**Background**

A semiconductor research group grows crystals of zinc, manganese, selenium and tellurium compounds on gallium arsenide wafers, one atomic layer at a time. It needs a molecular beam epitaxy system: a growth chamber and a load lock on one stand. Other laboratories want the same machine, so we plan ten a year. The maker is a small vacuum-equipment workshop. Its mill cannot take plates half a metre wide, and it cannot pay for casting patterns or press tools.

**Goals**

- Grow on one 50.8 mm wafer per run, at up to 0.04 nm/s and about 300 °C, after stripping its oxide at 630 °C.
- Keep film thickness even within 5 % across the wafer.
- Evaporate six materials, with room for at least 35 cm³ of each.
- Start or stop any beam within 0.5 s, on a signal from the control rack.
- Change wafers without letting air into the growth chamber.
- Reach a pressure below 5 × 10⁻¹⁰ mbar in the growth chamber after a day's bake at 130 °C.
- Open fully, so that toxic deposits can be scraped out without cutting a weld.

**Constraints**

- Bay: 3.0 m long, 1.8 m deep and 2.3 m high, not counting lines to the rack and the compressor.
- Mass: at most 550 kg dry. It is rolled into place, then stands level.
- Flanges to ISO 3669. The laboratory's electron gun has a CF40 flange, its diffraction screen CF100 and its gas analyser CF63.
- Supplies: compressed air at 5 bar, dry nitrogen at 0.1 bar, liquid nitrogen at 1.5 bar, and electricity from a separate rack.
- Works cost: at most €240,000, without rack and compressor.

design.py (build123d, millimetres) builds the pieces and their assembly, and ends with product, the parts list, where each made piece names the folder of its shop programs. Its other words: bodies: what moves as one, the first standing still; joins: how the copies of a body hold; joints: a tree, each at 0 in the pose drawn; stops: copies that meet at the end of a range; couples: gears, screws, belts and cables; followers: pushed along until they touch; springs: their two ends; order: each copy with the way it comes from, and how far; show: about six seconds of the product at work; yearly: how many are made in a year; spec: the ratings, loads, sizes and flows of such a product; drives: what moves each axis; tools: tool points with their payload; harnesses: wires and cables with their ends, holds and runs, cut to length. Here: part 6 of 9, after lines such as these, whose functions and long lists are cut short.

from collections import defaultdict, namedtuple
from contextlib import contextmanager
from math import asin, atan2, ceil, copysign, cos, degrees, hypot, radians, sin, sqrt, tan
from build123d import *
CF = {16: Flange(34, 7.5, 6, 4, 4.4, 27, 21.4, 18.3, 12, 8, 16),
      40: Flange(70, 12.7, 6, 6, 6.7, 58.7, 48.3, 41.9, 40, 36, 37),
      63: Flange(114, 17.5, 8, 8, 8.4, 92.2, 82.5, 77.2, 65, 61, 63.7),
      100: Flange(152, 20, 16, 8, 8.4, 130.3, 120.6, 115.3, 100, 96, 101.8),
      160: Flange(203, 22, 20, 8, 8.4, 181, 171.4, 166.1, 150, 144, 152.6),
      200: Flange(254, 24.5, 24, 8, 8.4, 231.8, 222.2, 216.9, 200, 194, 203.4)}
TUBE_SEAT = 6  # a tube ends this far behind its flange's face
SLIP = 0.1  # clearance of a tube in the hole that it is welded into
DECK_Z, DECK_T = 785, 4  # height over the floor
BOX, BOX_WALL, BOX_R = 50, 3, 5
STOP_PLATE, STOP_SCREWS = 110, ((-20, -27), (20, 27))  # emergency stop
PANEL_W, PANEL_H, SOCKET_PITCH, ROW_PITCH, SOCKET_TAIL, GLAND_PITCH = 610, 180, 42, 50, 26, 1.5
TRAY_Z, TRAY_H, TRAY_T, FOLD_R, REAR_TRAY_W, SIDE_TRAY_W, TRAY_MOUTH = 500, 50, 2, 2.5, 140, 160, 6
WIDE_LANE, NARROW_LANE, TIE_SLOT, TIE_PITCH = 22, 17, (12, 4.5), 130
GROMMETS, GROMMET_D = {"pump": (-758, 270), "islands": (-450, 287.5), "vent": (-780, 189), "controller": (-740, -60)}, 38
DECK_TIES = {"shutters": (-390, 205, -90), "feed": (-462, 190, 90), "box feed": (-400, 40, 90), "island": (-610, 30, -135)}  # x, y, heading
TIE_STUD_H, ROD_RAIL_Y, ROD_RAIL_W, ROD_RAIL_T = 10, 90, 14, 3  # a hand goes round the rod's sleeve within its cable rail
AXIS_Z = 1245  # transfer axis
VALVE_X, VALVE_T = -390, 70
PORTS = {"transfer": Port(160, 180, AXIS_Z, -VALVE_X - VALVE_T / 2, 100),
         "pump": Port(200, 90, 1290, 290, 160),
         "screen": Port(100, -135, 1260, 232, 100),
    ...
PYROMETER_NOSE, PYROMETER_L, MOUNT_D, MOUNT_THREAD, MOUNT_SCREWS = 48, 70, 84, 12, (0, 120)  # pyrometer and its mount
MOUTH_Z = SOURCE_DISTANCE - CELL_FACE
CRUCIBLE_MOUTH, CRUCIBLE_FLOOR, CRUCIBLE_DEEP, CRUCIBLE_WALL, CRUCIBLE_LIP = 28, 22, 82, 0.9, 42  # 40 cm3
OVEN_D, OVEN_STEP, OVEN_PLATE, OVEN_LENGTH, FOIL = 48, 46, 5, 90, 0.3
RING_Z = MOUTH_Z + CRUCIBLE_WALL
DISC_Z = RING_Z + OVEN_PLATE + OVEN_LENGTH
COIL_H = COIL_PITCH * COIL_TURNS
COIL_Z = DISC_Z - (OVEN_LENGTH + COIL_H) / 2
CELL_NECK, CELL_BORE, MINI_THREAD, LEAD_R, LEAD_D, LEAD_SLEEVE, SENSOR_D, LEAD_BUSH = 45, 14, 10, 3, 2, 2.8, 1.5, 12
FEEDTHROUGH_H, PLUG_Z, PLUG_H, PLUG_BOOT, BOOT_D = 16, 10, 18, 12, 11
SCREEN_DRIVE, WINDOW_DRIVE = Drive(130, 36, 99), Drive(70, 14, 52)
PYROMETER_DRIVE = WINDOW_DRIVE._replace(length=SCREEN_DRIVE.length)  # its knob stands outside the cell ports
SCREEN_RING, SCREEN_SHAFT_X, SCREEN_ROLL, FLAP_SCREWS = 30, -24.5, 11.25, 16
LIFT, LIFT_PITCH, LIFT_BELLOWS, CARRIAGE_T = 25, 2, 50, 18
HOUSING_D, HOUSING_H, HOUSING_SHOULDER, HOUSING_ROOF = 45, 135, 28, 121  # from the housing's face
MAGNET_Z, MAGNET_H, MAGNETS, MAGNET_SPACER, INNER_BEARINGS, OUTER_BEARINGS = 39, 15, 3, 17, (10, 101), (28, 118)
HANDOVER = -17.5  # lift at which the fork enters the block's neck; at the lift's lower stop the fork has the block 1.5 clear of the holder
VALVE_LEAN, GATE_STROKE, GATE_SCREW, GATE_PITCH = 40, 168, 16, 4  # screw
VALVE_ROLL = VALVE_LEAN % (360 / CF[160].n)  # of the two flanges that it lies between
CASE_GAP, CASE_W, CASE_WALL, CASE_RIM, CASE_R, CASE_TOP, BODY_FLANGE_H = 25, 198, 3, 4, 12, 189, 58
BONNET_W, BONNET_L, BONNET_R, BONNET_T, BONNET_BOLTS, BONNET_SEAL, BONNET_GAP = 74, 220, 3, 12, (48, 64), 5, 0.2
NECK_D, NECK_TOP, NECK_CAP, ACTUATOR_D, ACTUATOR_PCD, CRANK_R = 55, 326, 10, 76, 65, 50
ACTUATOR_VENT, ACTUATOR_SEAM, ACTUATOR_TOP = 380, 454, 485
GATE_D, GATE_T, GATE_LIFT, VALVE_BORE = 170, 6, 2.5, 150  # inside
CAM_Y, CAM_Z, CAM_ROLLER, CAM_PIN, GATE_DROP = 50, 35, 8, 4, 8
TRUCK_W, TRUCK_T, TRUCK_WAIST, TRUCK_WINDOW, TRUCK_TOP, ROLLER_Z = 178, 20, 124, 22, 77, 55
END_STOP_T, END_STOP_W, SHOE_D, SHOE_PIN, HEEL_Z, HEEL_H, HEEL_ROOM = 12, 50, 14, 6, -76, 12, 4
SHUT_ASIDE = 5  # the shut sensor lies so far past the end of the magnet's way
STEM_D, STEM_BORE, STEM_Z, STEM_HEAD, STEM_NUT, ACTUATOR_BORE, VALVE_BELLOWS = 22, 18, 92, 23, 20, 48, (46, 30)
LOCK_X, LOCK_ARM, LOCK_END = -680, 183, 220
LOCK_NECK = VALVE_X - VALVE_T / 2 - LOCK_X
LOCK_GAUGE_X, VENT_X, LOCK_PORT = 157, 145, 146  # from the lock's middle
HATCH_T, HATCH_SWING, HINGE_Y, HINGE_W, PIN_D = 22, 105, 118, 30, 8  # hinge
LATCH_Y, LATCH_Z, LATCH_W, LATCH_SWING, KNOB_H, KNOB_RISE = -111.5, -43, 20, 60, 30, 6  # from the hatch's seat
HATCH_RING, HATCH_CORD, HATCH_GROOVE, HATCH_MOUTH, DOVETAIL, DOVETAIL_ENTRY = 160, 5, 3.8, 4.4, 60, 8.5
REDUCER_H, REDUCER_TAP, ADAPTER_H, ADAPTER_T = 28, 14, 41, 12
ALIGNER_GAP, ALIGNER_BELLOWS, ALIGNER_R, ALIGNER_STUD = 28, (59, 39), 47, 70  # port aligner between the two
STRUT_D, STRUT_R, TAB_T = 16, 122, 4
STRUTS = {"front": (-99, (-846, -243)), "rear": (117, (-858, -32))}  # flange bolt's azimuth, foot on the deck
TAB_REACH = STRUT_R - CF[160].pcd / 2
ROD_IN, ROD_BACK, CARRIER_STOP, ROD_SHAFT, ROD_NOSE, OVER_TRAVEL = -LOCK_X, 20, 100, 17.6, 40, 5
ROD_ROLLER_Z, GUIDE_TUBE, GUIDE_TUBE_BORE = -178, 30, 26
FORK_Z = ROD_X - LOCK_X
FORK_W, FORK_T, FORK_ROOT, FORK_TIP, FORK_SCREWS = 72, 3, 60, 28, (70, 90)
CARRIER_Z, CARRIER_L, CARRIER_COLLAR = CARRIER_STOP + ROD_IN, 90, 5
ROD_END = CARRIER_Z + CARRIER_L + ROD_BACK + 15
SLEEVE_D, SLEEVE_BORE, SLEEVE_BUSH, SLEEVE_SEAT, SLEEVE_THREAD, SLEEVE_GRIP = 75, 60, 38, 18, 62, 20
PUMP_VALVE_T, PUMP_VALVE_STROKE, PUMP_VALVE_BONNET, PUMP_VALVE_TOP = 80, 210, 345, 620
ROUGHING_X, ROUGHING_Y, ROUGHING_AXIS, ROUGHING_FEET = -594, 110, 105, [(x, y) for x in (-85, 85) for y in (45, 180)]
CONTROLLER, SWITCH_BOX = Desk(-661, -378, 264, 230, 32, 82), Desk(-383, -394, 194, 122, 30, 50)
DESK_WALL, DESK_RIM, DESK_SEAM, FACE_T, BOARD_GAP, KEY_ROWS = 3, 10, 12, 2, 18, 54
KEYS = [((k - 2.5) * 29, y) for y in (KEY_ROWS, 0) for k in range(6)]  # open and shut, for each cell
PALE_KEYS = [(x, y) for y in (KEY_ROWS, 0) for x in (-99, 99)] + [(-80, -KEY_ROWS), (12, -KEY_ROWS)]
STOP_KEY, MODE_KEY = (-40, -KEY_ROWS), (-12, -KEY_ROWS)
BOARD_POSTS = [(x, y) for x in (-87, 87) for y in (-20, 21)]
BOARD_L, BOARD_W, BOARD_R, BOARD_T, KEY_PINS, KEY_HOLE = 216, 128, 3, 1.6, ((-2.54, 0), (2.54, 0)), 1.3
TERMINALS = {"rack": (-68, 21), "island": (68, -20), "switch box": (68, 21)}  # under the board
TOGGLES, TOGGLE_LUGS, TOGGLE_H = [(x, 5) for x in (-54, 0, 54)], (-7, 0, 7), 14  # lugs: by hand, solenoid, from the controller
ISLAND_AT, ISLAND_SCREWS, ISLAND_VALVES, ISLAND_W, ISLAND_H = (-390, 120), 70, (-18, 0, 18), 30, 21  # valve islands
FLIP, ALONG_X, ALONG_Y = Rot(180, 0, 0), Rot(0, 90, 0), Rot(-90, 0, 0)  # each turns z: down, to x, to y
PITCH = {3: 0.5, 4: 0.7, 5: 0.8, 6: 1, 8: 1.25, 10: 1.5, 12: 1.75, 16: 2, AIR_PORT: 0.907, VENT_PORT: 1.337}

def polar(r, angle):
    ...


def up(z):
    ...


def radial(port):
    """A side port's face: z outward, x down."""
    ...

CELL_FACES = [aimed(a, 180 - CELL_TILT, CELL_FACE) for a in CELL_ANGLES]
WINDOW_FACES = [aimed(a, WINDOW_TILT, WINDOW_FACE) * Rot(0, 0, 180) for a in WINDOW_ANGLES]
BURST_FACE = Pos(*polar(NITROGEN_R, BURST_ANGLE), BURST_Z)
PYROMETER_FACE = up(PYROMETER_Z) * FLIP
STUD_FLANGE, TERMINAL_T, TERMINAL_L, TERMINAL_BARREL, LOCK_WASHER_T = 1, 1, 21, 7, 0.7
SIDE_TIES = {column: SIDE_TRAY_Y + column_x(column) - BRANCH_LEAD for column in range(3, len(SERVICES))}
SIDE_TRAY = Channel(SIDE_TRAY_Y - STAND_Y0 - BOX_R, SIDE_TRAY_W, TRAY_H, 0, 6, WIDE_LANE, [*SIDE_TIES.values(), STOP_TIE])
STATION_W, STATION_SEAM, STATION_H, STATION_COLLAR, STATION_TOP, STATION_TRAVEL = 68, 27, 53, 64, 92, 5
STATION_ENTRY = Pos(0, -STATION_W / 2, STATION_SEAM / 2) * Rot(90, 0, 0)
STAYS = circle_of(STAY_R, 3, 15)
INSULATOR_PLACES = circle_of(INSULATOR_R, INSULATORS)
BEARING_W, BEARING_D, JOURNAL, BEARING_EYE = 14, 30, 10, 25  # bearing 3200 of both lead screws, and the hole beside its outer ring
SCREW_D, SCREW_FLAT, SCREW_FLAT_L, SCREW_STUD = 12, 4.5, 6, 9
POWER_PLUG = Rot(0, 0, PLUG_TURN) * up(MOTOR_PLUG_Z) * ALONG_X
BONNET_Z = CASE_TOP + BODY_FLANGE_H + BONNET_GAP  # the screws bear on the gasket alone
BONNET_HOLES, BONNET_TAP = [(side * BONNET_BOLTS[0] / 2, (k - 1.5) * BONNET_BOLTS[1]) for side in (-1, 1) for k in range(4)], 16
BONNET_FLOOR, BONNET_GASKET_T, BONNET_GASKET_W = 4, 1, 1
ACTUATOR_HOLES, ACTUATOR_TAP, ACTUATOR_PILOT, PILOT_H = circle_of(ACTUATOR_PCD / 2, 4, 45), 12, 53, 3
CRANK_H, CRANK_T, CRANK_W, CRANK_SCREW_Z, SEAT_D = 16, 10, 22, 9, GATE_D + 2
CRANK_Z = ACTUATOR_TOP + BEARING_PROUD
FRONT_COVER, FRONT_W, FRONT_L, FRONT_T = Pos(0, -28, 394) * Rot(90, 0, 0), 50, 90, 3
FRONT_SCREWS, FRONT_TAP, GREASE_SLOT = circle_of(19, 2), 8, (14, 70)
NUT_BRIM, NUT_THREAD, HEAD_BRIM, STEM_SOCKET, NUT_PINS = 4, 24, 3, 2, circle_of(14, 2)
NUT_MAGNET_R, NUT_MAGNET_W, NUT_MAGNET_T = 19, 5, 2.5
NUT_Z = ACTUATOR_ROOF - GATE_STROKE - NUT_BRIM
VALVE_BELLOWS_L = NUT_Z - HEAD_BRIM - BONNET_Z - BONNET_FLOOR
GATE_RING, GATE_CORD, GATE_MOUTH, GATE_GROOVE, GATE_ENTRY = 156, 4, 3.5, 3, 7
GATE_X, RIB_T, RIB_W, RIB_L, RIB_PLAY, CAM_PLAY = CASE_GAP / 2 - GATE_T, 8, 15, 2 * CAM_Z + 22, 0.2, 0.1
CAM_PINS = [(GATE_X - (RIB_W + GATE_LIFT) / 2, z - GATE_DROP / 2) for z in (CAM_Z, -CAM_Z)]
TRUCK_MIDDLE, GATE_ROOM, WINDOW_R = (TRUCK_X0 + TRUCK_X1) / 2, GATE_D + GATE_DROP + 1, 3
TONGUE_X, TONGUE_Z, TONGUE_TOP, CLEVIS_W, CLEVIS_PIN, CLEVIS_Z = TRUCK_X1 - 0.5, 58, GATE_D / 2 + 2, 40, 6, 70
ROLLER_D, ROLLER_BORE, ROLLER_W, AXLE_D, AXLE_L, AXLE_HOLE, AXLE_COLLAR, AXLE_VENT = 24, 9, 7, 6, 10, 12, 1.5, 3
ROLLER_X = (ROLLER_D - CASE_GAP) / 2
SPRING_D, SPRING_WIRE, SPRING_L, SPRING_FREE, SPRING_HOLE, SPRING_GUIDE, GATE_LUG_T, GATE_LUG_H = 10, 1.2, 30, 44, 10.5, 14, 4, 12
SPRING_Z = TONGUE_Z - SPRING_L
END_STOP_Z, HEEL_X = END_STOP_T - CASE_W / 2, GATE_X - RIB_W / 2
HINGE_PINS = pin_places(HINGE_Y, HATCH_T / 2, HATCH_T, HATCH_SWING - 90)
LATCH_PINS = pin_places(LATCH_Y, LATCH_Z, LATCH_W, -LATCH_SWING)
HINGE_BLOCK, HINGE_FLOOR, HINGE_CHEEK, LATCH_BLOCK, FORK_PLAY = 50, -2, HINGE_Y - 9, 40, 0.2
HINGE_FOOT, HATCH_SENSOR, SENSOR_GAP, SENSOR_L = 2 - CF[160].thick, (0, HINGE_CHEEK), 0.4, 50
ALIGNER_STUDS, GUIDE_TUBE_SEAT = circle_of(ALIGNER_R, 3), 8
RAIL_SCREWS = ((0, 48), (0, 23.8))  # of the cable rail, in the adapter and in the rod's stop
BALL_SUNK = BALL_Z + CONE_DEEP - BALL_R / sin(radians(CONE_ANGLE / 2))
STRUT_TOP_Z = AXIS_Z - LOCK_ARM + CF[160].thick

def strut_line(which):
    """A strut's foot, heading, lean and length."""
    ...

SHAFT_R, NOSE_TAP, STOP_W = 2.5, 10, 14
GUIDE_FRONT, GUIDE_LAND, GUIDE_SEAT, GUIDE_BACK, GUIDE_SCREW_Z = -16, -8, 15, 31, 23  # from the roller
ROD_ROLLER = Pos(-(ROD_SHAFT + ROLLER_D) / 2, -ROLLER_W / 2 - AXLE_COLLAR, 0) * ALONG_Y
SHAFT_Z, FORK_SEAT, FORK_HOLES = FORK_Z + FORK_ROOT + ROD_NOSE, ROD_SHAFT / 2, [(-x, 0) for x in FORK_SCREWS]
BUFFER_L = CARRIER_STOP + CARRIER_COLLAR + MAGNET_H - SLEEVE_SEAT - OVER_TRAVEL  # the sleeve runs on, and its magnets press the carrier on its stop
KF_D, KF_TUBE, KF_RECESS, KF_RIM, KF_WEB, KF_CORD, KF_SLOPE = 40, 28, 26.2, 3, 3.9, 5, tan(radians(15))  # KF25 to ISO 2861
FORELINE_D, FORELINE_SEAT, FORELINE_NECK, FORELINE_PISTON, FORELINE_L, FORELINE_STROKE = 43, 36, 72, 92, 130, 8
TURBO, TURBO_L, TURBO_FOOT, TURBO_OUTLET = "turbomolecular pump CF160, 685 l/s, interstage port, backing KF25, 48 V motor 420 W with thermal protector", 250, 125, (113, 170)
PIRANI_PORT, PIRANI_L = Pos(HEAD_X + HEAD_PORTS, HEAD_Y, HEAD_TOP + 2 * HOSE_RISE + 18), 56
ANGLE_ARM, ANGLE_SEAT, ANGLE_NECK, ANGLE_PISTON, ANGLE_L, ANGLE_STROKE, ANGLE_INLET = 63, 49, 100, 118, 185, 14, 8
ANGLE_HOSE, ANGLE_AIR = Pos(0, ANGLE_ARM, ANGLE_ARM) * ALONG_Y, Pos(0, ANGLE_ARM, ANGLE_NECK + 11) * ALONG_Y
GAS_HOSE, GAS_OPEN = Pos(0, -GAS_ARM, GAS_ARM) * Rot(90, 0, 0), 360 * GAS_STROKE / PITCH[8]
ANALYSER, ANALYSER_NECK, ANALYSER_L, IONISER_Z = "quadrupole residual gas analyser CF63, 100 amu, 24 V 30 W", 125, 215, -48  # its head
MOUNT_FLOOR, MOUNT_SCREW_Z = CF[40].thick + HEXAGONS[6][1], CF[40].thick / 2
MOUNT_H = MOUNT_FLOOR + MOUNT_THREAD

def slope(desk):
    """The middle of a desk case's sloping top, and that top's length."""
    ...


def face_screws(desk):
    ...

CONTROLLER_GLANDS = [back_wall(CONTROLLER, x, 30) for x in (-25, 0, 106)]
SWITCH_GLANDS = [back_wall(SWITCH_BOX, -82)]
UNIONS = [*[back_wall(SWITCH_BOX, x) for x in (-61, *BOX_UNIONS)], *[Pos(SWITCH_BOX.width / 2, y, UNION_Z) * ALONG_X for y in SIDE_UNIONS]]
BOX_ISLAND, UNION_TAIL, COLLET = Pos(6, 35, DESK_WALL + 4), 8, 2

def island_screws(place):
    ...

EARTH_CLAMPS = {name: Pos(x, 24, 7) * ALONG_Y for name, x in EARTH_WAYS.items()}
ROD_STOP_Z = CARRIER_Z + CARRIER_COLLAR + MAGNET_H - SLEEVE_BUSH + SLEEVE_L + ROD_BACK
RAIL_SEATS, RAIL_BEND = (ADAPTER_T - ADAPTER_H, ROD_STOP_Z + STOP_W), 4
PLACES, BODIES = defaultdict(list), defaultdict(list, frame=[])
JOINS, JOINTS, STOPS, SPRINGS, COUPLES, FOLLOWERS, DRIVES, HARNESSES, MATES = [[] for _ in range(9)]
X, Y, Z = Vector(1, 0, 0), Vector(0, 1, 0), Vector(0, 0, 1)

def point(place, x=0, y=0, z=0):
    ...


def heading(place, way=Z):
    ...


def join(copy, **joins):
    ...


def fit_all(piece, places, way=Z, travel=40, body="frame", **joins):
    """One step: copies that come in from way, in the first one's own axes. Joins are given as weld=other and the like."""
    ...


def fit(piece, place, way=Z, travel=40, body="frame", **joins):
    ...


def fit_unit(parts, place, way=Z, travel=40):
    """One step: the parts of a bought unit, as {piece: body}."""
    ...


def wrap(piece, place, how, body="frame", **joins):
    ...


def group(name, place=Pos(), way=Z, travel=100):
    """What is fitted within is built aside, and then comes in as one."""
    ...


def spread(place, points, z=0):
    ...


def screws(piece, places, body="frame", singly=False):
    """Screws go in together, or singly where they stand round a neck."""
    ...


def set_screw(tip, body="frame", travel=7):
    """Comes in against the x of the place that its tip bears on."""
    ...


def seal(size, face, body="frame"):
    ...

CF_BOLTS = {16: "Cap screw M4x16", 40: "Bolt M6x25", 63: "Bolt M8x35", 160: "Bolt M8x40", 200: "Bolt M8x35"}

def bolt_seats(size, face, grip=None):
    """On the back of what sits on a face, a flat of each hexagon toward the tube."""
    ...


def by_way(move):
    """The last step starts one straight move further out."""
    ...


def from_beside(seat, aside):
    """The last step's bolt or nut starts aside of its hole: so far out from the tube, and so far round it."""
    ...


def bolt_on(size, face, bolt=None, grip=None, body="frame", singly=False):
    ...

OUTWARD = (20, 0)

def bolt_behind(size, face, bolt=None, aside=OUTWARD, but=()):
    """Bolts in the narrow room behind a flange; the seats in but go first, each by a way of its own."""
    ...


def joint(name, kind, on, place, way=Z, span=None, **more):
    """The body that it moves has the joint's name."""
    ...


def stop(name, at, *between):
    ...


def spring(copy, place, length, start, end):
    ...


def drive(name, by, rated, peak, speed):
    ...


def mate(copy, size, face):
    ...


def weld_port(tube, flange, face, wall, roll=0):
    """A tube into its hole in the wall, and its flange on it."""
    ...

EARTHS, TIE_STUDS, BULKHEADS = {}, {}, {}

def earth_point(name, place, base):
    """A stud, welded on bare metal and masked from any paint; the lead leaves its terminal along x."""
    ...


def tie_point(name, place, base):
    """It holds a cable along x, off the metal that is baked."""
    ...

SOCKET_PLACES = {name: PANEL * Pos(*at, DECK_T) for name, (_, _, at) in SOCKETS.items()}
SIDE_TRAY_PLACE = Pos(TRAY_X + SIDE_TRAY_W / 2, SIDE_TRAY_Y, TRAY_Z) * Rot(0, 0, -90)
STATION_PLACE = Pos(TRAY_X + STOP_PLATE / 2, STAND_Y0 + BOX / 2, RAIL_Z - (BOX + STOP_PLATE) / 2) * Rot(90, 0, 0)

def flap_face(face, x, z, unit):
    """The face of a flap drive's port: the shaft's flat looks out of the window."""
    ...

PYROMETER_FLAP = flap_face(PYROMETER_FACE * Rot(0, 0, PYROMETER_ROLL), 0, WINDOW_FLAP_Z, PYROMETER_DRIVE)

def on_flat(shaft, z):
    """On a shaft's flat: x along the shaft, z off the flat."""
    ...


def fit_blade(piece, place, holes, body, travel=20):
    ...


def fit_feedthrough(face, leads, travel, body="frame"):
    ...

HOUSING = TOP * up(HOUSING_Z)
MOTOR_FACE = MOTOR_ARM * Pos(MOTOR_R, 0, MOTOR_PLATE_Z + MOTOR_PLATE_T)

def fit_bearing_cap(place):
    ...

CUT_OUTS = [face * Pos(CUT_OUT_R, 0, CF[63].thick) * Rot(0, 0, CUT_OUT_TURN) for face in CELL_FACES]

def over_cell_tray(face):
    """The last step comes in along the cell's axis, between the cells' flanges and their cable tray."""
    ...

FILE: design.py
def build_cells():
    for k, face in enumerate(CELL_FACES, 1):
        seal(63, face)
        with group(f"cell {k}", face, travel=10 - MOUTH_Z):
            fit("Cell flange", face)
            stays = fit_all("Cell stay", spread(face, STAYS, DISC_Z), -Z)
            disc = fit("Cell disc", face * up(DISC_Z), -Z, weld=stays)
            fit("Lead bush", face * up(DISC_Z), -Z, rests=disc)
            fit_feedthrough(face * up(CELL_NECK), ["Cell conductors"], 310)
            rods = spread(face, INSULATOR_PLACES, COIL_Z + COIL_H / 2)
            fit_all("Cell insulator", [place if n % 2 else place * FLIP for n, place in enumerate(rods)])
            wrap("Cell coil", face * up(COIL_Z), "wound", weld=f"Cell conductors-{k}")
            liner = fit("Cell liner", face * up(RING_Z + OVEN_PLATE / 2), -Z, 110, weld=disc)  # the foils are spot-welded
            front = fit("Cell ring", face * up(RING_Z), -Z, weld=liner)
            fit("Cell shield", face * up(RING_Z), -Z, 110, weld=[disc, front])
            crucible = fit("Crucible", face * up(MOUTH_Z), -Z, 90, rests=front)
            fit("Charge", face * up(MOUTH_Z + CRUCIBLE_DEEP), -Z, 90, rests=crucible)
        bolt_on(63, face)
        over_cell_tray(face)
        fit("Thermal cutout", CUT_OUTS[k - 1], Z, 50)


def fit_window(size, face):
    seal(size, face)
    fit_unit({f"Viewport CF{size}": "frame", f"Pane CF{size}": "frame"}, face)


def fit_flap(kind, name, face, unit, flap=None, reach=0):
    """reach: how far the drive comes in between other ports, after it has been lifted to them."""
    seal(16, face)
    case, shaft = fit_unit({f"{kind} drive case": "frame", f"{kind} drive shaft": name}, face, Z, unit.face + unit.past + 5 + reach)
    if reach:
        by_way(-Z * unit.length)
    for seat in bolt_seats(16, face):
        screws(CF_BOLTS[16], [seat])
        if reach:
            from_beside(seat, (CF[16].bolt, 0))
            by_way(Vector(heading(face)) * unit.length)
    fit_blade(flap or f"{kind} flap", on_flat(face, -unit.face), (-FLAP_SCREWS / 2, FLAP_SCREWS / 2), name, 60)
    joint(name, "hinge", "frame", face, Z, (0, 90), holds_by=[case, shaft])
    for end in (0, 90):
        stop(name, end, shaft, case)


def fit_instrument(face, *parts, but=()):
    seal(40, face)
    fit_unit(dict.fromkeys(parts, "frame"), face)
    bolt_behind(40, face, but=but)


def fit_angle_valve(name, face):
    seal(40, face)
    body, head, poppet = fit_unit({"Angle valve body": "frame", "Angle valve head": "frame", "Angle valve poppet": name}, face)
    bolt_behind(40, face)
    joint(name, "slide", "frame", face, Z, (0, ANGLE_STROKE))
    stop(name, 0, poppet, body)
    stop(name, ANGLE_STROKE, poppet, head)
    drive(name, [head, poppet], 1000, 1200, 50)
    return body

def fit_gas_valve(name, face):
    seal(16, face)
    body, stem = fit_unit({"Gas valve body": "frame", "Gas valve stem": name}, face)
    bolt_behind(16, face, aside=(10, 0), but={4: (40, 0)})  # past the hose port
    joint(name, "screw", "frame", face, Z, (0, GAS_OPEN), pitch=PITCH[8])
    for end in (0, GAS_OPEN):
        stop(name, end, stem, body)


def build_instruments():
    face = radial(PORTS["screen"]) * Rot(0, 0, SCREEN_ROLL)
    side = flap_face(face, SCREEN_SHAFT_X, SCREEN_RING / 2, SCREEN_DRIVE)
    seal(100, face)
    with group("screen shutter", face):
        fit("Mini port", side * FLIP, -Z, weld=fit("Screen ring", face))
        fit_flap("Screen", "screen flap", side, SCREEN_DRIVE)
    fit_window(100, face * up(SCREEN_RING))
    bolt_on(100, face, "Bolt M8x65", SCREEN_RING + CF[100].thick)
    fit_flap("Pyrometer", "pyrometer flap", PYROMETER_FLAP, PYROMETER_DRIVE, "Window flap", 70)
    for size, face in [(63, radial(PORTS["viewport"])), *[(40, f) for f in (radial(PORTS["small window"]), PYROMETER_FACE, *WINDOW_FACES)]]:
        for step in (fit_window, bolt_on):
            step(size, face)
            if face is PYROMETER_FACE:
                over_cell_tray(face)
    fit_instrument(radial(PORTS["spare"]), "Blank CF40")
    fit_instrument(radial(PORTS["gun"]), "Electron gun column", "Electron gun cap", but={0: (38, 0)})  # under the coils, past the riser
    fit_instrument(radial(PORTS["gauge"]), "Ion gauge tube", "Ion gauge head")
    fit_instrument(BURST_FACE, "Burst disc")
    fit_angle_valve("roughing valve", radial(PORTS["roughing"]))
    fit_gas_valve("chamber vent", radial(PORTS["gas inlet"]))
    face = radial(PORTS["analyser"])
    seal(63, face)
    fit_unit({"Gas analyser tube": "frame", "Gas analyser head": "frame"}, face, Z, 10 - IONISER_Z)
    bolt_behind(63, face)
    fit("Pyrometer mount", PYROMETER_FACE)
    over_cell_tray(PYROMETER_FACE)
    for a in MOUNT_SCREWS:
        set_screw(PYROMETER_FACE * Rot(0, 0, a) * Pos(CF[40].od / 2, 0, MOUNT_SCREW_Z), travel=8)
    fit("Pyrometer", PYROMETER_FACE * up(MOUNT_H))


VALVE = Pos(VALVE_X, 0, AXIS_Z) * Rot(VALVE_LEAN, 0, 0)
GATE_SWITCHES = {d: VALVE * up(NUT_Z + NUT_BRIM / 2 + rise) * Rot(0, 180, 0) for d, rise in ((NECK_D, -SHUT_ASIDE), (ACTUATOR_D, GATE_STROKE))}  # shut, open


def build_gate(end_stop):
    """The gate's shoe meets the stop first; the carriage runs on, and its four cam rollers press the gate on the seat."""
    def across(x, y, z):
        return VALVE * Pos(x, y, z) * Rot(copysign(90, y), 0, 0)  # z toward the middle

    gate = fit("Gate", VALVE * Pos(GATE_X, 0, 0) * ALONG_X, body="gate plate")
    fit("Gate lug", VALVE * up(SPRING_Z), -X, body="gate plate", weld=gate)
    heel = fit("Gate heel", VALVE * Pos(HEEL_X, 0, HEEL_Z), -X, body="gate plate", weld=gate)
    shoe = fit("Gate shoe", VALVE * Pos(HEEL_X, 0, HEEL_Z), -Z, 25, "gate plate", press=heel)
    for y in (-CAM_Y, CAM_Y):
        rib = fit("Gate rib", VALVE * Pos(0, y, 0), -X, body="gate plate", weld=gate)
        cam, _ = fit_all("Cam roller", [across(x, y, z) * up(-RIB_T / 2) for x, z in CAM_PINS], -Z, 10, "gate")
    carriage = fit("Gate carriage", VALVE, -X, body="gate")
    for side in (-1, 1):
        fit_all("Cam pin", [across(x, side * TRUCK_WAIST / 2, z) for x, z in CAM_PINS], -Z, 30, "gate", press=carriage)
        for place in (across(ROLLER_X, side * TRUCK_W / 2, z) * FLIP for z in (-ROLLER_Z, ROLLER_Z)):
            fit("Gate roller", place * up(AXLE_COLLAR), body="gate", press=fit("Roller axle", place, body="gate", press=carriage))
    seat = VALVE * Pos(TRUCK_MIDDLE, 0, SPRING_Z)
    coil = fit("Gate spring", seat, Z, 60, "gate")
    fit("Gate seal", VALVE * Pos((CASE_GAP - GATE_GROOVE) / 2, 0, 0) * ALONG_X, body="gate plate", snap=gate)  # pushed past the dovetail's lips
    ramp = Vector(-GATE_LIFT, 0, -GATE_DROP)
    joint("gate plate", "slide", "gate", VALVE, ramp, (0, round(ramp.length, 2)))
    for end in JOINTS[-1]["range"]:
        stop("gate plate", end, rib, cam)
    stop("gate", 0, carriage, end_stop)
    spring(coil, seat, SPRING_L, "gate plate", "gate")
    FOLLOWERS.append({"joint": "gate plate", "between": [shoe, end_stop], "toward": 1})


def build_gate_valve():
    face = radial(PORTS["transfer"]) * Rot(0, 0, -VALVE_ROLL)
    floor, top = VALVE * up(BONNET_Z + BONNET_FLOOR), VALVE * up(CRANK_Z)
    joint("gate", "slide", "frame", VALVE, Z, (0, GATE_STROKE))
    joint("gate crank", "hinge", "frame", top, Z, (0, GATE_OPEN))
    seal(160, face)
    with group("gate valve", face):
        case = fit("Valve rim", VALVE)
        end_stop = fit("Valve stop", VALVE * up(-CASE_W / 2), weld=case)
        sides = []
        for side in (VALVE, VALVE * Rot(0, 0, 180)):
            sides.append(fit("Valve side", side * Pos(CASE_GAP / 2, 0, 0), X, weld=case))
            fit("Valve port ring", side * Pos(VALVE_T / 2, 0, 0) * ALONG_X * FLIP, -Z, weld=sides[-1])
        flange = fit("Valve body flange", VALVE * up(CASE_TOP), weld=[case, *sides])
        for name, y, z, base in (("valve flange", BONNET_L / 2, CASE_TOP + BODY_FLANGE_H / 2, flange), ("valve rim", CASE_W / 2 + CASE_RIM, -CASE_W / 4, case)):
            tie_point(name, VALVE * Pos(0, y, z) * ALONG_Y * Rot(0, 0, 90), base)
        fit("Bonnet gasket", VALVE * up(BONNET_Z - BONNET_GASKET_T))
        with group("bonnet and gate", VALVE, travel=370):
            bonnet = fit("Bonnet", VALVE * up(BONNET_Z))
            bellows = fit("Valve bellows", floor, weld=bonnet)
            with group("stem", VALVE, travel=250):
                stem = fit("Valve stem", VALVE * up(STEM_Z), body="gate")
                foot = fit("Valve stem foot", VALVE, -Z, body="gate", weld=stem)
                fit("Valve stem head", VALVE * up(NUT_Z), body="gate", weld=stem)
                drive_nut = fit("Valve nut", VALVE * up(NUT_Z), body="gate")
                fit("Nut magnet", VALVE * up(NUT_Z + NUT_BRIM - NUT_MAGNET_T - SLIP), body="gate", glue=drive_nut)
            fit("Valve neck flange", VALVE * up(NECK_TOP), weld=fit("Valve neck", floor, Z, 80, weld=bonnet))
            with group("gate carriage", VALVE, -Z, 40):
                build_gate(end_stop)
            fit("Clevis pin", VALVE * Pos(TRUCK_MIDDLE, -CLEVIS_W / 2, CLEVIS_Z) * ALONG_Y, Z, 45, "gate", press=foot)
        screws("Cap screw M8x25", spread(VALVE, BONNET_HOLES, BONNET_Z + BONNET_T), singly=True)
        screw = fit("Valve screw", VALVE, Z, 60, "gate crank")
        actuator = fit("Valve actuator", VALVE, Z, 190)
        screws("Cap screw M5x20", [p * FLIP for p in spread(VALVE, ACTUATOR_HOLES, NECK_TOP)], singly=True)
        fit("Breather", VALVE * Pos(-ACTUATOR_D / 2, 0, ACTUATOR_VENT) * ALONG_X * FLIP)
        inside, outside = fit_unit({"Screw bearing inner": "gate crank", "Screw bearing outer": "frame"}, top * up(-BEARING_W))
        join(inside, press=screw)
        join(outside, press=actuator)
        fit_bearing_cap(VALVE * up(ACTUATOR_TOP))
        fit("Actuator cover", VALVE * FRONT_COVER)
        screws("Sunk screw M4x10", spread(VALVE * FRONT_COVER, FRONT_SCREWS, FRONT_T))
        wrap("Shut sensor", GATE_SWITCHES[NECK_D], "opened", clamp="Valve neck-1")
        wrap(f"Reed switch {ACTUATOR_D}", GATE_SWITCHES[ACTUATOR_D], "opened", clamp=actuator)
        fit("Valve crank", top, body="gate crank")
        set_screw(top * Pos(-SCREW_FLAT, 0, CRANK_SCREW_Z) * Rot(0, 0, 180), "gate crank")
        fit("Dome nut M10", top * up(CRANK_H), body="gate crank")
        fit("Crank handle", top * Pos(CRANK_R, 0, CRANK_H), body="gate crank")
    bolt_behind(160, face * FLIP, "Bolt M8x35", but={1: (70, 0)})
    stop("gate", GATE_STROKE, drive_nut, actuator)
    spring(bellows, floor, VALVE_BELLOWS_L, "frame", "gate")
    COUPLES.append({"follows": "gate", "drive": "gate crank", "ratio": GATE_PITCH / 360, "between": [drive_nut, screw], "left": True})


LOCK = Pos(LOCK_X, 0, AXIS_Z)
VALVE_ARM, ROD_ARM = LOCK * ALONG_X * Rot(0, 0, -90), LOCK * Rot(0, -90, 0)
FRONT_ARM, BACK_ARM, LOW_ARM = LOCK * Rot(90, 0, 0), LOCK * ALONG_Y * Rot(0, 0, 90), LOCK * FLIP
LOCK_GAUGE = VALVE_ARM * Pos(0, LOCK_PORT, LOCK_GAUGE_X) * ALONG_Y
VENT = ROD_ARM * Pos(0, LOCK_PORT, VENT_X) * ALONG_Y * Rot(0, 0, 90)
TURBO_FACE, HATCH_SEAT = BACK_ARM * up(LOCK_ARM), LOCK * up(LOCK_ARM)


def bolt_down(face, tabs):
    """Bolts through a CF160 port's flange into the blank below it; those at tabs stand on them."""
    for seat in bolt_seats(160, face * FLIP):
        screws(CF_BOLTS[160], [seat * up(TAB_T * any((seat.position - tab.position).length < 1 for tab in tabs))])
        from_beside(seat, OUTWARD)


def build_lock():
    neck = VALVE_ARM * up(LOCK_NECK) * Rot(0, 0, VALVE_ROLL)
    seal(160, neck * FLIP)
    with group("lock", way=-X):
        arms = []
        for piece, place, reach in [("Lock valve arm", VALVE_ARM, LOCK_NECK), *[("Lock arm", p, LOCK_ARM) for p in (LOCK, FRONT_ARM, BACK_ARM, LOW_ARM)],
                                    ("Lock rod arm", ROD_ARM, LOCK_END)]:
            beside = [name for name, other, _ in arms if abs(Vector(heading(place)).dot(Vector(heading(other)))) < 0.5]
            arms.append((fit(piece, place, weld=beside), place, reach))
        kinds = ("Flange CF160", "Hatch flange", "Tapped flange CF160", "Tapped flange CF160", "Flange CF160", "Tapped flange CF160")
        flanges = [fit(kind, (neck if place is VALVE_ARM else place * up(reach)) * FLIP, -Z, weld=arm) for kind, (arm, place, reach) in zip(kinds, arms)]
        mate(flanges[2], 160, FRONT_ARM * up(LOCK_ARM))
        mate(flanges[3], 160, TURBO_FACE)
        weld_port("Short port tube", "Tapped flange CF40", LOCK_GAUGE, arms[0][0])
        weld_port("Short port tube", "Tapped flange CF40", VENT, arms[5][0])
        hinge = fit("Hinge block", HATCH_SEAT, Y, weld=flanges[1])
        latch = fit("Latch block", HATCH_SEAT, -Y, weld=[arms[1][0], flanges[1]])
        earth_point("lock", HATCH_SEAT * Pos(HINGE_BLOCK / 2, HINGE_Y + 6, -9) * ALONG_X, hinge)
        tie_point("lock neck", LOCK * Rot(-65, 0, 0) * Pos(LOCK_GAUGE_X, 0, CF[160].tube / 2), arms[0][0])
        fit("Hatch sensor", HATCH_SEAT * Pos(*HATCH_SENSOR, -SENSOR_GAP), -Z, 22)
        fit("Sensor nut", HATCH_SEAT * Pos(*HATCH_SENSOR, HINGE_FOOT) * FLIP, Z, 32)
    bolt_on(160, neck * FLIP, "Bolt M8x35", singly=True)
    blanks, eyes = [arm * up(LOCK_ARM) for arm in (FRONT_ARM, LOW_ARM)], []
    for piece, face in zip(("Blank CF160", "Tapped blank CF160"), blanks):
        seal(160, face)
        fit(piece, face)
    for which, (angle, _) in STRUTS.items():
        foot, turned, lean, _ = strut_line(which)
        low, high = Pos(foot) * up(-TAB_T), Pos(LOCK_X, 0, STRUT_TOP_Z) * Rot(0, 0, angle) * Pos(STRUT_R, 0, 0) * Rot(0, 0, 180)
        with group(f"{which} strut", high, -X, 30):
            bar = fit(f"{which.capitalize()} strut", Pos(foot) * Rot(0, 0, turned) * Rot(0, lean, 0))
            fit("Strut tab", low, -Z, weld=bar)
            fit("Strut tab", high, weld=bar)
        screws("Bolt M8x16", [low * Pos(TAB_REACH, 0, TAB_T)])
        fit("Nut M8", low * Pos(TAB_REACH, 0, -DECK_T) * FLIP, Z, BOX + 20)
        eyes.append(high * Pos(TAB_REACH, 0, 0))
    bolt_on(160, blanks[0])
    bolt_down(blanks[1], eyes)
    fit_instrument(LOCK_GAUGE, "Lock gauge tube")
    fit("Lock gauge head", LOCK_GAUGE, Z, 45)
    fit_angle_valve("vent valve", VENT)
    fit("Vent jet", VENT * ANGLE_HOSE, Z, 14)
    pivot, swivel = HATCH_SEAT * Pos(0, HINGE_Y, HATCH_T / 2), HATCH_SEAT * Pos(0, LATCH_Y, LATCH_Z)
    knob_seat = HATCH_SEAT * Pos(0, LATCH_Y, HATCH_T)
    fit("Hatch seal", HATCH_SEAT * up(-HATCH_GROOVE / 2), snap=flanges[1])  # pushed past the dovetail's lips
    hatch = fit("Hatch", HATCH_SEAT, body="hatch")
    _, hatch_rest = fit_all("Hinge pin", [HATCH_SEAT * Pos(-HINGE_BLOCK / 2, y, z) * ALONG_X for y, z in HINGE_PINS], Z, 55, press=hinge)
    bolt = fit("Swing bolt", swivel, Z, 80, "latch")
    _, bolt_rest = fit_all("Latch pin", [HATCH_SEAT * Pos(-LATCH_BLOCK / 2, y, z) * ALONG_X for y, z in LATCH_PINS], Z, 45, press=latch)
    knob = fit("Latch knob", knob_seat, Z, 55, "latch knob")
    keeper = fit("Dome nut M10", knob_seat * up(KNOB_H + KNOB_RISE), body="latch")
    joint("latch", "hinge", "frame", swivel, X, (0, LATCH_SWING), after={"latch knob": KNOB_TURNS})
    joint("latch knob", "screw", "latch", knob_seat, Z, (0, KNOB_TURNS), pitch=PITCH[10])
    joint("hatch", "hinge", "frame", pivot, -X, (0, HATCH_SWING), after={"latch knob": KNOB_TURNS, "latch": LATCH_SWING})
    stop("latch", 0, bolt, flanges[1])
    stop("latch", LATCH_SWING, bolt, bolt_rest)
    stop("latch knob", KNOB_TURNS, knob, keeper)
    stop("hatch", 0, hatch, flanges[1])
    stop("hatch", HATCH_SWING, hatch, hatch_rest)


KNOB_TURNS = 360 * KNOB_RISE / PITCH[10]
GATE_OPEN, STAGE_DOWN = 360 * GATE_STROKE / GATE_PITCH, -360 * HANDOVER / LIFT_PITCH
ROD_STOP = ROD_ARM * up(ROD_STOP_Z + STOP_W / 2 - FORK_Z)
ROD_SWITCH = ROD_STOP * Rot(0, 0, 35)  # beside the cable rail


def build_aligner(face, rod):
    """Gives the guide's tube."""
    plate, head = rod * up(-ADAPTER_H), rod * up(ROD_ROLLER_Z)
    hub = head * ROD_ROLLER * up(AXLE_COLLAR)
    adapter = fit("Rod adapter", plate)
    tube = fit("Guide tube", head * up(GUIDE_SEAT), -Z, 150, weld=adapter)
    bellows = fit("Aligner bellows", plate * up(-ALIGNER_GAP), -Z, 140, weld=adapter)
    with group("aligner base", face, -Z, 170):
        fit("Reducer flange", face, weld=bellows)
        fit_all("Aligner stud", spread(face, ALIGNER_STUDS, REDUCER_H - REDUCER_TAP + 2 + ALIGNER_STUD))
        fit_all("Aligner nut", [p * FLIP for p in spread(plate, ALIGNER_STUDS, BALL_SUNK)], -Z, 45)
    fit_all("Aligner nut", spread(plate, ALIGNER_STUDS, ADAPTER_T - BALL_SUNK))
    with group("rod guide", head, -Z, 25):
        guide = fit("Rod guide", head)
        roller = fit("Rod roller", hub)
        join(roller, press=fit("Guide axle", hub, press=guide))  # it turns
    set_screw(head * Pos(GUIDE_TUBE / 2, 0, GUIDE_SCREW_Z))
    return tube


def build_transfer_rod():
    face, rod, name = ROD_ARM * up(LOCK_END), ROD_ARM * up(-FORK_Z), "transfer"
    stack = [rod * up(CARRIER_Z + CARRIER_COLLAR + k * MAGNET_H) for k in range(MAGNETS + 2)]
    sleeve_place = stack[1] * up(-SLEEVE_BUSH)
    seal(160, face)
    with group("transfer rod", face, travel=280):
        guide_tube = build_aligner(face, rod)
        with group("rod shaft", rod, travel=CARRIER_STOP - FORK_Z):
            shaft = fit("Rod shaft", rod * up(SHAFT_Z), body=name)
            fit("Rod nose", rod * up(SHAFT_Z - ROD_NOSE), -Z, body=name, weld=shaft)
            carrier = fit("Rod carrier", rod * up(CARRIER_Z), body=name, weld=shaft)
            for k, place in enumerate(stack):
                fit("Carrier magnet" if 0 < k <= MAGNETS else "Carrier ring", place, Z, CARRIER_L, name)
            fit("Thin nut M16", stack[-1] * up(MAGNET_H), body=name)
        fit("Gasket CF40", rod, Z, ROD_END)
        with group("rod tube", rod, travel=ROD_END):
            tube = fit("Rod tube", rod * up(TUBE_SEAT), weld=fit("Rod flange", rod))
            cap = fit("Rod cap", rod * up(ROD_END), weld=tube)
        bolt_on(40, rod, singly=True)
        fit("Fork", LOCK * up(FORK_SEAT), body=name)
        screws("Cap screw M4x10", spread(LOCK, FORK_HOLES, FORK_SEAT + FORK_T), name)
    bolt_behind(160, face)
    with group("rod sleeve", rod, travel=235):
        fit("Rod sleeve", sleeve_place, body=name)
        fit("Sleeve buffer", stack[1] * up(-BUFFER_L), -Z, body=name)
        for k in range(1, MAGNETS + 1):
            fit("Sleeve magnet", stack[k], Z, 90, name)
        fit("Sleeve bush", stack[-1], body=name)
    join("Sleeve magnet-2", magnet="Carrier magnet-2")  # sleeve and shaft, coupled through the tube's wall and listed as one body
    collar = fit("Rod stop", ROD_STOP * up(-STOP_W / 2), Z, 30)
    set_screw(ROD_STOP * Pos(CF[40].tube / 2, 0, 0))
    wrap(f"Reed switch {NECK_D}", ROD_SWITCH, "opened", clamp=collar)  # the sleeve's magnets work it when the fork is back in the lock
    fit("Cable rail", rod, Y, 60)
    screws("Cap screw M4x10", [rod * Pos(x, y, z + ROD_RAIL_T) for (x, y), z in zip(RAIL_SCREWS, RAIL_SEATS)])
    joint(name, "slide", "frame", rod, -Z, (-ROD_BACK, ROD_IN), after={"gate crank": GATE_OPEN, "lift wheel": STAGE_DOWN})
    stop(name, ROD_IN, carrier, guide_tube)
    stop(name, -ROD_BACK, carrier, cap)


CRYO_FACE = radial(PORTS["pump"]) * up(PUMP_VALVE_T)
BACKING_PORT = TURBO_FACE * Pos(TURBO_OUTLET[0] + KF_WEB / 2, 0, TURBO_OUTLET[1]) * ALONG_X
FORELINE = BACKING_PORT * up(KF_WEB / 2)
ROUGHING_PLACE = Pos(ROUGHING_X, ROUGHING_Y, DECK_Z)


def build_pump_valve():
    face = radial(PORTS["pump"])
    seal(200, face)
    _, *valve = fit_unit({"Pump valve body": "frame", "Pump valve cylinder": "frame", "Pump valve gate": "pump gate"}, face)
    bolt_behind(200, face * FLIP, aside=None, but={3: OUTWARD, 4: OUTWARD, 23: (-4, 30)})  # past the riser and the shutter port
    joint("pump gate", "slide", "frame", face * up(PUMP_VALVE_T / 2), -X, (0, PUMP_VALVE_STROKE))
    for end in (0, PUMP_VALVE_STROKE):
        stop("pump gate", end, *valve[::-1])
    drive("pump gate", valve, 2000, 2500, 70)


def build_pumps():
    seal(200, CRYO_FACE)
    fit_unit(dict.fromkeys(("Cryopump vessel", "Cryopump head", "Cryopump shield", "Cryopump array"), "frame"), CRYO_FACE)
    bolt_behind(200, CRYO_FACE)
    seal(160, TURBO_FACE)
    _, foot, rotor = fit_unit({"Turbo case": "frame", "Turbo foot": "frame", "Turbo rotor": "turbo"}, TURBO_FACE)
    bolt_behind(160, TURBO_FACE, but={4: None, 5: None})  # beside the vent valve
    joint("turbo", "hinge", "frame", TURBO_FACE)
    drive("turbo", [foot, rotor], 0.06, 0.08, 49200 * 6)
    with group("backing seal", BACKING_PORT, Z, 40):
        fit("Centering ring", BACKING_PORT)
        fit("Centering ring seal", BACKING_PORT, Z, 10)
    name = "foreline valve"
    valve, poppet = fit_unit({"Foreline valve body": "frame", "Foreline valve poppet": name}, FORELINE)
    joint(name, "slide", "frame", FORELINE, Z, (0, FORELINE_STROKE))
    for end in (0, FORELINE_STROKE):
        stop(name, end, poppet, valve)
    drive(name, [valve, poppet], 200, 250, 50)
    clamp = BACKING_PORT * Rot(0, 0, 90)
    for side in (clamp, clamp * FLIP):
        fit("Flange clamp jaw", side, Y, 30, clamp=[foot, valve])
    fit("Flange clamp bolt", clamp, X, 15)
    case, feet, *_, shaft = fit_unit({**{f"Roughing pump {part}": "frame" for part in ("case", "feet", "heads", "fittings")},
                                      "Roughing pump fan": "roughing fan", "Roughing pump shaft": "roughing fan"}, ROUGHING_PLACE)
    join(feet, rests="Left deck-1")
    fit("Foreline gauge", ROUGHING_PLACE * PIRANI_PORT, Z, 10)
    joint("roughing fan", "hinge", "frame", ROUGHING_PLACE * up(ROUGHING_AXIS), Y)
    drive("roughing fan", [case, shaft], 1.2, 2, 1450 * 6)


CONTROLLER_PLACE, SWITCH_PLACE = [Pos(desk.x, desk.y, DECK_Z) for desk in (CONTROLLER, SWITCH_BOX)]
ISLAND = Pos(*ISLAND_AT, DECK_Z)
BOARD = CONTROLLER_PLACE * slope(CONTROLLER)[0] * up(-FACE_T - BOARD_GAP - BOARD_T)


def fit_island(piece, place):
    fit(piece, place)
    screws("Cap screw M4x10", island_screws(place * up(5)))


def build_boxes():
    """They stay open until they are wired. Glands and unions have lock nuts behind the cases' walls"""
    with group("controller", way=-Y, travel=250):
        fit("Controller case", CONTROLLER_PLACE, rests="Left deck-1")
        fit_all("Cable gland", [CONTROLLER_PLACE * place for place in CONTROLLER_GLANDS])
    with group("switch box"):
        fit("Switch case", SWITCH_PLACE, rests="Left deck-1")
        fit_island("Box island", SWITCH_PLACE * BOX_ISLAND)
        fit("Cable gland", SWITCH_PLACE * SWITCH_GLANDS[0])
        for place in UNIONS:
            fit("Box union", SWITCH_PLACE * place)
    fit_island("Valve island", ISLAND)
    fit("Stop box", STATION_PLACE)
    screws("Cap screw M4x10", spread(STATION_PLACE, STOP_SCREWS, DESK_WALL))
    fit("Cable gland", STATION_PLACE * STATION_ENTRY)


CELL_PLUGS, SUBSTRATE_PLUG = [face * up(CELL_NECK + PLUG_Z) for face in CELL_FACES], HOUSING * up(HOUSING_H + PLUG_Z)
RINGS, PLUGGED = {}, {}


def on_earth_stud(piece, name, z=0):
    copy = fit(piece, EARTHS[name][1] * up(z), Z, 15)
    if name == "stand":  # from under the deck, over the side tray
        by_way(X * 250)
        by_way(-Z * 250)
    return copy


def fit_plugs():
    """The plugs and terminals that come with the harnesses."""
    for place in CELL_PLUGS:
        fit("Heater plug", place, Z, 15)
    fit("Angled heater plug", SUBSTRATE_PLUG, body="lift")
    fit("Motor plug", MOTOR_FACE * POWER_PLUG, Z, 15, "lift")
    RINGS.update({name: on_earth_stud("Ring terminal", name) for name in EARTHS if name != "stand"})
    on_earth_stud("Earth bar", "stand")

def close_up():
    """After the wiring."""
    for name in EARTHS:
        on_earth_stud("Lock washer", name, TERMINAL_T)
        on_earth_stud("Nut M6", name, TERMINAL_T + LOCK_WASHER_T)
    top = CONTROLLER_PLACE * slope(CONTROLLER)[0]
    with group("keyboard", top, travel=36):
        panel = fit("Controller panel", top)
        keys = [key for piece, places in (("Black key", [*KEYS, MODE_KEY]), ("White key", PALE_KEYS), ("Red key", [STOP_KEY]))
                for key in fit_all(piece, spread(top, places), snap=panel)]
        fit_all("Board standoff", spread(BOARD, BOARD_POSTS, BOARD_T), -Z)
        screws("Cap screw M3x6", spread(top, BOARD_POSTS))
        fit("Controller board", BOARD, -Z, solder=keys)
        screws("Cap screw M3x6", [place * FLIP for place in spread(BOARD, BOARD_POSTS)])
    by_way((50, -50, 60))  # under the lock's strut
    screws("Cap screw M3x6", spread(top, face_screws(CONTROLLER)))
    top = SWITCH_PLACE * slope(SWITCH_BOX)[0]
    with group("toggles", top):
        fit("Switch panel", top)
        fit_all("Toggle switch", spread(top, TOGGLES), -Z)
        fit_all("Toggle bezel", spread(top, TOGGLES))
    screws("Cap screw M3x6", spread(top, face_screws(SWITCH_BOX)))
    name = "emergency stop"
    lid, button = fit_unit({"Stop box lid": "frame", "Stop button": name}, STATION_PLACE)
    joint(name, "slide", "frame", STATION_PLACE * up(STATION_TOP), -Z, (0, STATION_TRAVEL), holds_by=[lid, button])
    for travel in (0, STATION_TRAVEL):
        stop(name, travel, button, lid)


# ---------------------------------------------------------------- harnesses
# A route names ends and holds in turn, from a unit toward its supply. Points between them are where the fitter leads it.
Spot = namedtuple("Spot", "name table words at way")  # at, way: where the free length starts, and its heading
PLUGS = {"M8": (11, 30), "M12": (15, 40), "M17": (21, 52), "M23": (28, 64), "spade": (0, 12), "ferrule": (0, 5)}  # across, length
ELBOW, SPARE = 0.6, 2  # the cable leaves an angled plug at this part of its length; most that a bent stretch is cut over
Lane = namedtuple("Lane", "riser tray columns")  # from the risers' left and the rear tray's back; the columns that it is tied ahead of
GAS, POWER, BEAM, SIGNAL, BLOW_OFF = Lane(1, 0, (3, 4)), Lane(2, 1, (3, 4, 6, 8)), Lane(3, 2, (3, 6, 9)), Lane(0, 3, (3, 6, 9, 11, 12, 13)), Lane(3, 4, ())
RIGHT, LEFT = 1, 2  # the risers
# Cables: kind, diameter, colours by pin. Sensor cables have those of IEC 60947-5-2, data cables those of DIN 47100.
Cable = namedtuple("Cable", "kind d colours", defaults=[()])
SENSOR_COLOURS, DATA_COLOURS = "brown white blue black grey".split(), "white brown green yellow grey pink blue red".split()
COUPLE_COLOURS, COUPLE_NETS = ["green", "white"] * 2, "control+ control- limit+ limit-"
SWITCH_CABLE = Cable("grey 3x0.14 PTFE cable", 3.5, SENSOR_COLOURS)
GAUGE_CABLE = Cable("black 4x0.25 screened silicone cable", 5.3, SENSOR_COLOURS)
SERIAL_CABLE = Cable("black 5x0.25 screened silicone cable", 5.7, SENSOR_COLOURS)
ENCODER_CABLE = Cable("black 8x0.14 screened silicone cable, twisted pairs", 5.4, DATA_COLOURS)
BUS_CABLE = Cable("grey 4x0.25 screened cable, twisted pairs", 5.2, DATA_COLOURS)
CONTROL_CABLE, TOGGLE_CABLE = Cable("grey 4x0.34 cable", 5.2, SENSOR_COLOURS), Cable("white 5x0.34 cable", 5.7, SENSOR_COLOURS)
MOTOR_CABLE = Cable("white 2x0.5 screened silicone cable", 5.5, ["brown", "blue"])
COIL_CABLE = Cable("black 6x0.5 screened silicone cable", 7.2, DATA_COLOURS)
HEATER_CABLE = Cable("black 2x2.5 + 4x0.25 PTFE cable, thermocouple pairs screened", 7.5, ["red", "black", *[f"{c} 0.25 mm2" for c in COUPLE_COLOURS]])
COUPLE_CABLE = Cable("green 4x0.25 screened PTFE thermocouple cable, twisted pairs", 4, [None, None, *COUPLE_COLOURS])
TURBO_CABLE = Cable("black 2x2.5 + 2x0.25 screened cable, twisted pairs", 9, ["red", "black", "white 0.25 mm2", "brown 0.25 mm2"])
GUN_CABLE = Cable("black screened silicone gun cable, 3 cores for 30 kV", 8)
MAINS_CORD = Cable("black 3x1 rubber cord H05RN-F", 7, ["brown", "blue", "green-yellow"])
EARTH_WIRE, HEATER_WIRE = "6 mm2 silicone green-yellow", "2.5 mm2 PTFE"
WHITE_AIR, BLACK_AIR, BLUE_AIR = [Cable(f"{colour} PU hose 6x4", 6) for colour in ("white", "black", "blue")]
NITROGEN_HOSE, VACUUM_HOSE = Cable("clear PFA hose 8x6", 8), Cable("black rubber vacuum hose 13x8", 13)
GUARD = "spiral"  # wrapped round a stretch that passes over a cut edge
KEYED = "coded insert and marker sleeve"
SIGNAL_AMPS, SOLENOID_AMPS, CELL_AMPS, SUBSTRATE_AMPS = 0.02, 0.04, 10, 12


def end(name, copy, by, mouth, **more):
    """The wires leave along the mouth's z, or toward an angled plug's exit."""
    across, length = (0, 0) if "drawn" in more else PLUGS.get(by.split()[0], (0, 0))
    out = Vector(heading(mouth))
    reach = out * ELBOW * length + more["exit"] * across / 2 if "exit" in more else out * length
    words = {**({"on": copy} if copy else {}), "by": by, "at": point(mouth), "along" if by == "strip" else "out": out, **more}
    return Spot(name, "ends", words, mouth.position + reach, more.get("exit", out))


def hold(name, at, along, **by):
    """With nothing to hold it by, it is a breakout."""
    at, along = Vector(at), Vector(along).normalized()
    return Spot(name, "holds", {**by, "at": at, "along": along}, at, along)


def free_length(first, points, last):
    """Along arcs that leave and meet both spots in line, with a little to spare in the bends."""
    knots = [first.at, *map(Vector, points), last.at]
    chords = [b - a for a, b in zip(knots, knots[1:])]
    ways = [first.way, *[(a.normalized() + b.normalized()).normalized() for a, b in zip(chords, chords[1:])],
            -last.way if last.table == "ends" else last.way]
    length = 0
    for start, chord, leaving, meeting in zip(knots, chords, ways, ways[1:]):
        arm = chord.length / 3 / cos(radians(leaving.get_angle(chord) + meeting.get_angle(chord)) / 4) ** 2
        length += Edge.make_bezier(start, start + leaving * arm, start + chord - meeting * arm, start + chord).length
    return ceil(round(length + min(SPARE, (length - (last.at - first.at).length) / 4), 1))


def harness(name):
    """Begins the next one. All are laid on the finished machine, before the earth nuts and the boxes' lids go on."""
    HARNESSES.append({"name": name, "after": "Earth bar-1", "ends": {}, "holds": {}, "runs": [], "wires": [], "cables": []})


def run(*route, **more):
    """Adds those stretches of a route that the harness does not have yet. A word in one names its cover; a long one that is shared has ties."""
    loom, spots = HARNESSES[-1], [k for k, item in enumerate(route) if isinstance(item, Spot)]
    laid = {(other["via"][0], other["via"][-1]): other for other in loom["runs"]}
    for k in spots:
        loom[route[k].table][route[k].name] = route[k].words
    for i, k in zip(spots, spots[1:]):
        first, points, last = route[i], [item for item in route[i + 1:k] if not isinstance(item, str)], route[k]
        cover = {"cover": item for item in route[i + 1:k] if isinstance(item, str)}
        shared = laid.get((first.name, last.name))
        if not shared:
            loom["runs"].append({"via": [first.name, free_length(first, points, last), *points, last.name], **cover, **more})
        elif shared["via"][1] > TIE_PITCH:
            shared.setdefault("cover", "ties")


def line(stock, *route, **more):
    """A hose, or a cable that is bought with its ends on."""
    run(*route)
    HARNESSES[-1]["cables"].append({"kind": stock.kind, "d": stock.d, "from": route[0].name, "to": route[-1].name, **more})


def cable(stock, nets, amps, *route, pins=None, unit=None):
    """nets: by the first end's pins, - for a free one; those in small letters are signals. pins: the other end's, where they differ."""
    used = [(pin, net) for pin, net in enumerate(nets.split(), 1) if net != "-"]
    unit = route[0].name if unit is None else unit
    line(stock, *route, cores=[[f"{unit} {net}".strip(), str(pin), str(pins[k] if pins else pin), stock.colours[pin - 1], SIGNAL_AMPS if net.islower() else amps]
                               for k, (pin, net) in enumerate(used)])


def wire(*words):
    """Net, from, to, size and colour, amps."""
    HARNESSES[-1]["wires"].append(list(words))


def fitting(name, copy, mouth):
    return end(name, copy, "fitting", mouth)


def panel(service, by="fitting"):
    """A union's inner end, or a receptacle, whose crimp insert is clipped into its shell from behind."""
    name, tail = f"panel {service}", SOCKET_PLACES[service] * up(-SOCKET_TAIL) * FLIP
    PLUGGED[service] = by
    if by == "fitting":
        return fitting(name, BULKHEADS[service], tail)
    return end(name, "Connector panel-1", by, tail, drawn=BULKHEADS[service], fitted_in_place=True, keyed=KEYED)


def gland(name, k, way=Z):
    place = PLACES["Cable gland"][k - 1]
    return hold(name, point(place, z=7), heading(place, way), by=f"Cable gland-{k}")


def terminal_block(k):
    """Under the controller's board; its ferrules go in from the nearer long edge."""
    x, y = list(TERMINALS.values())[k - 1]
    side = copysign(1, y)
    return Spot(f"J{k}", "ends", {"board": "Controller board-1", "ref": f"J{k}"}, Vector(point(BOARD, x, y + 9 * side, -3.5)), Vector(heading(BOARD, Y * side)))


def earth_ring(name):
    stud, seat = EARTHS[name]
    return end(f"{name} stud", stud, "ring M6", seat * Pos(TERMINAL_L, 0, TERMINAL_BARREL / 2) * ALONG_X, drawn=RINGS[name])


def earth_clamp(name):
    return end(f"{name} clamp", "Earth bar-1", "ferrule", EARTHS["stand"][1] * EARTH_CLAMPS[name])


def through(grommet, aside=0):
    x, y = GROMMETS[grommet]
    return x, y + aside, DECK_Z - DECK_T / 2


def on_stud(name, d):
    stud, top = TIE_STUDS[name]
    return hold(name, point(top, z=d / 2), heading(top, X), tie=stud)


def on_deck(name, d=6):
    x, y, angle = DECK_TIES[name]
    return hold("deck", (x, y, DECK_Z + d / 2), polar(1, angle), tie="Left deck-1")


def in_lane(copy, place, size, lane, rows, way=-X):
    """Ties along a channel; its lanes count from -y."""
    y = (lane - (size.lanes - 1) / 2) * size.pitch
    return [hold(f"{copy.lower()} tie {list(size.ties).index(x) + 1}", point(place, x, y, TRAY_T + 5), heading(place, way), tie=copy) for x in rows]


def by_side_tray(lane, column):
    return in_lane("Side tray-1", SIDE_TRAY_PLACE, SIDE_TRAY, 2 + lane.tray, [SIDE_TIES[c] for c in lane.columns if c <= column], X)
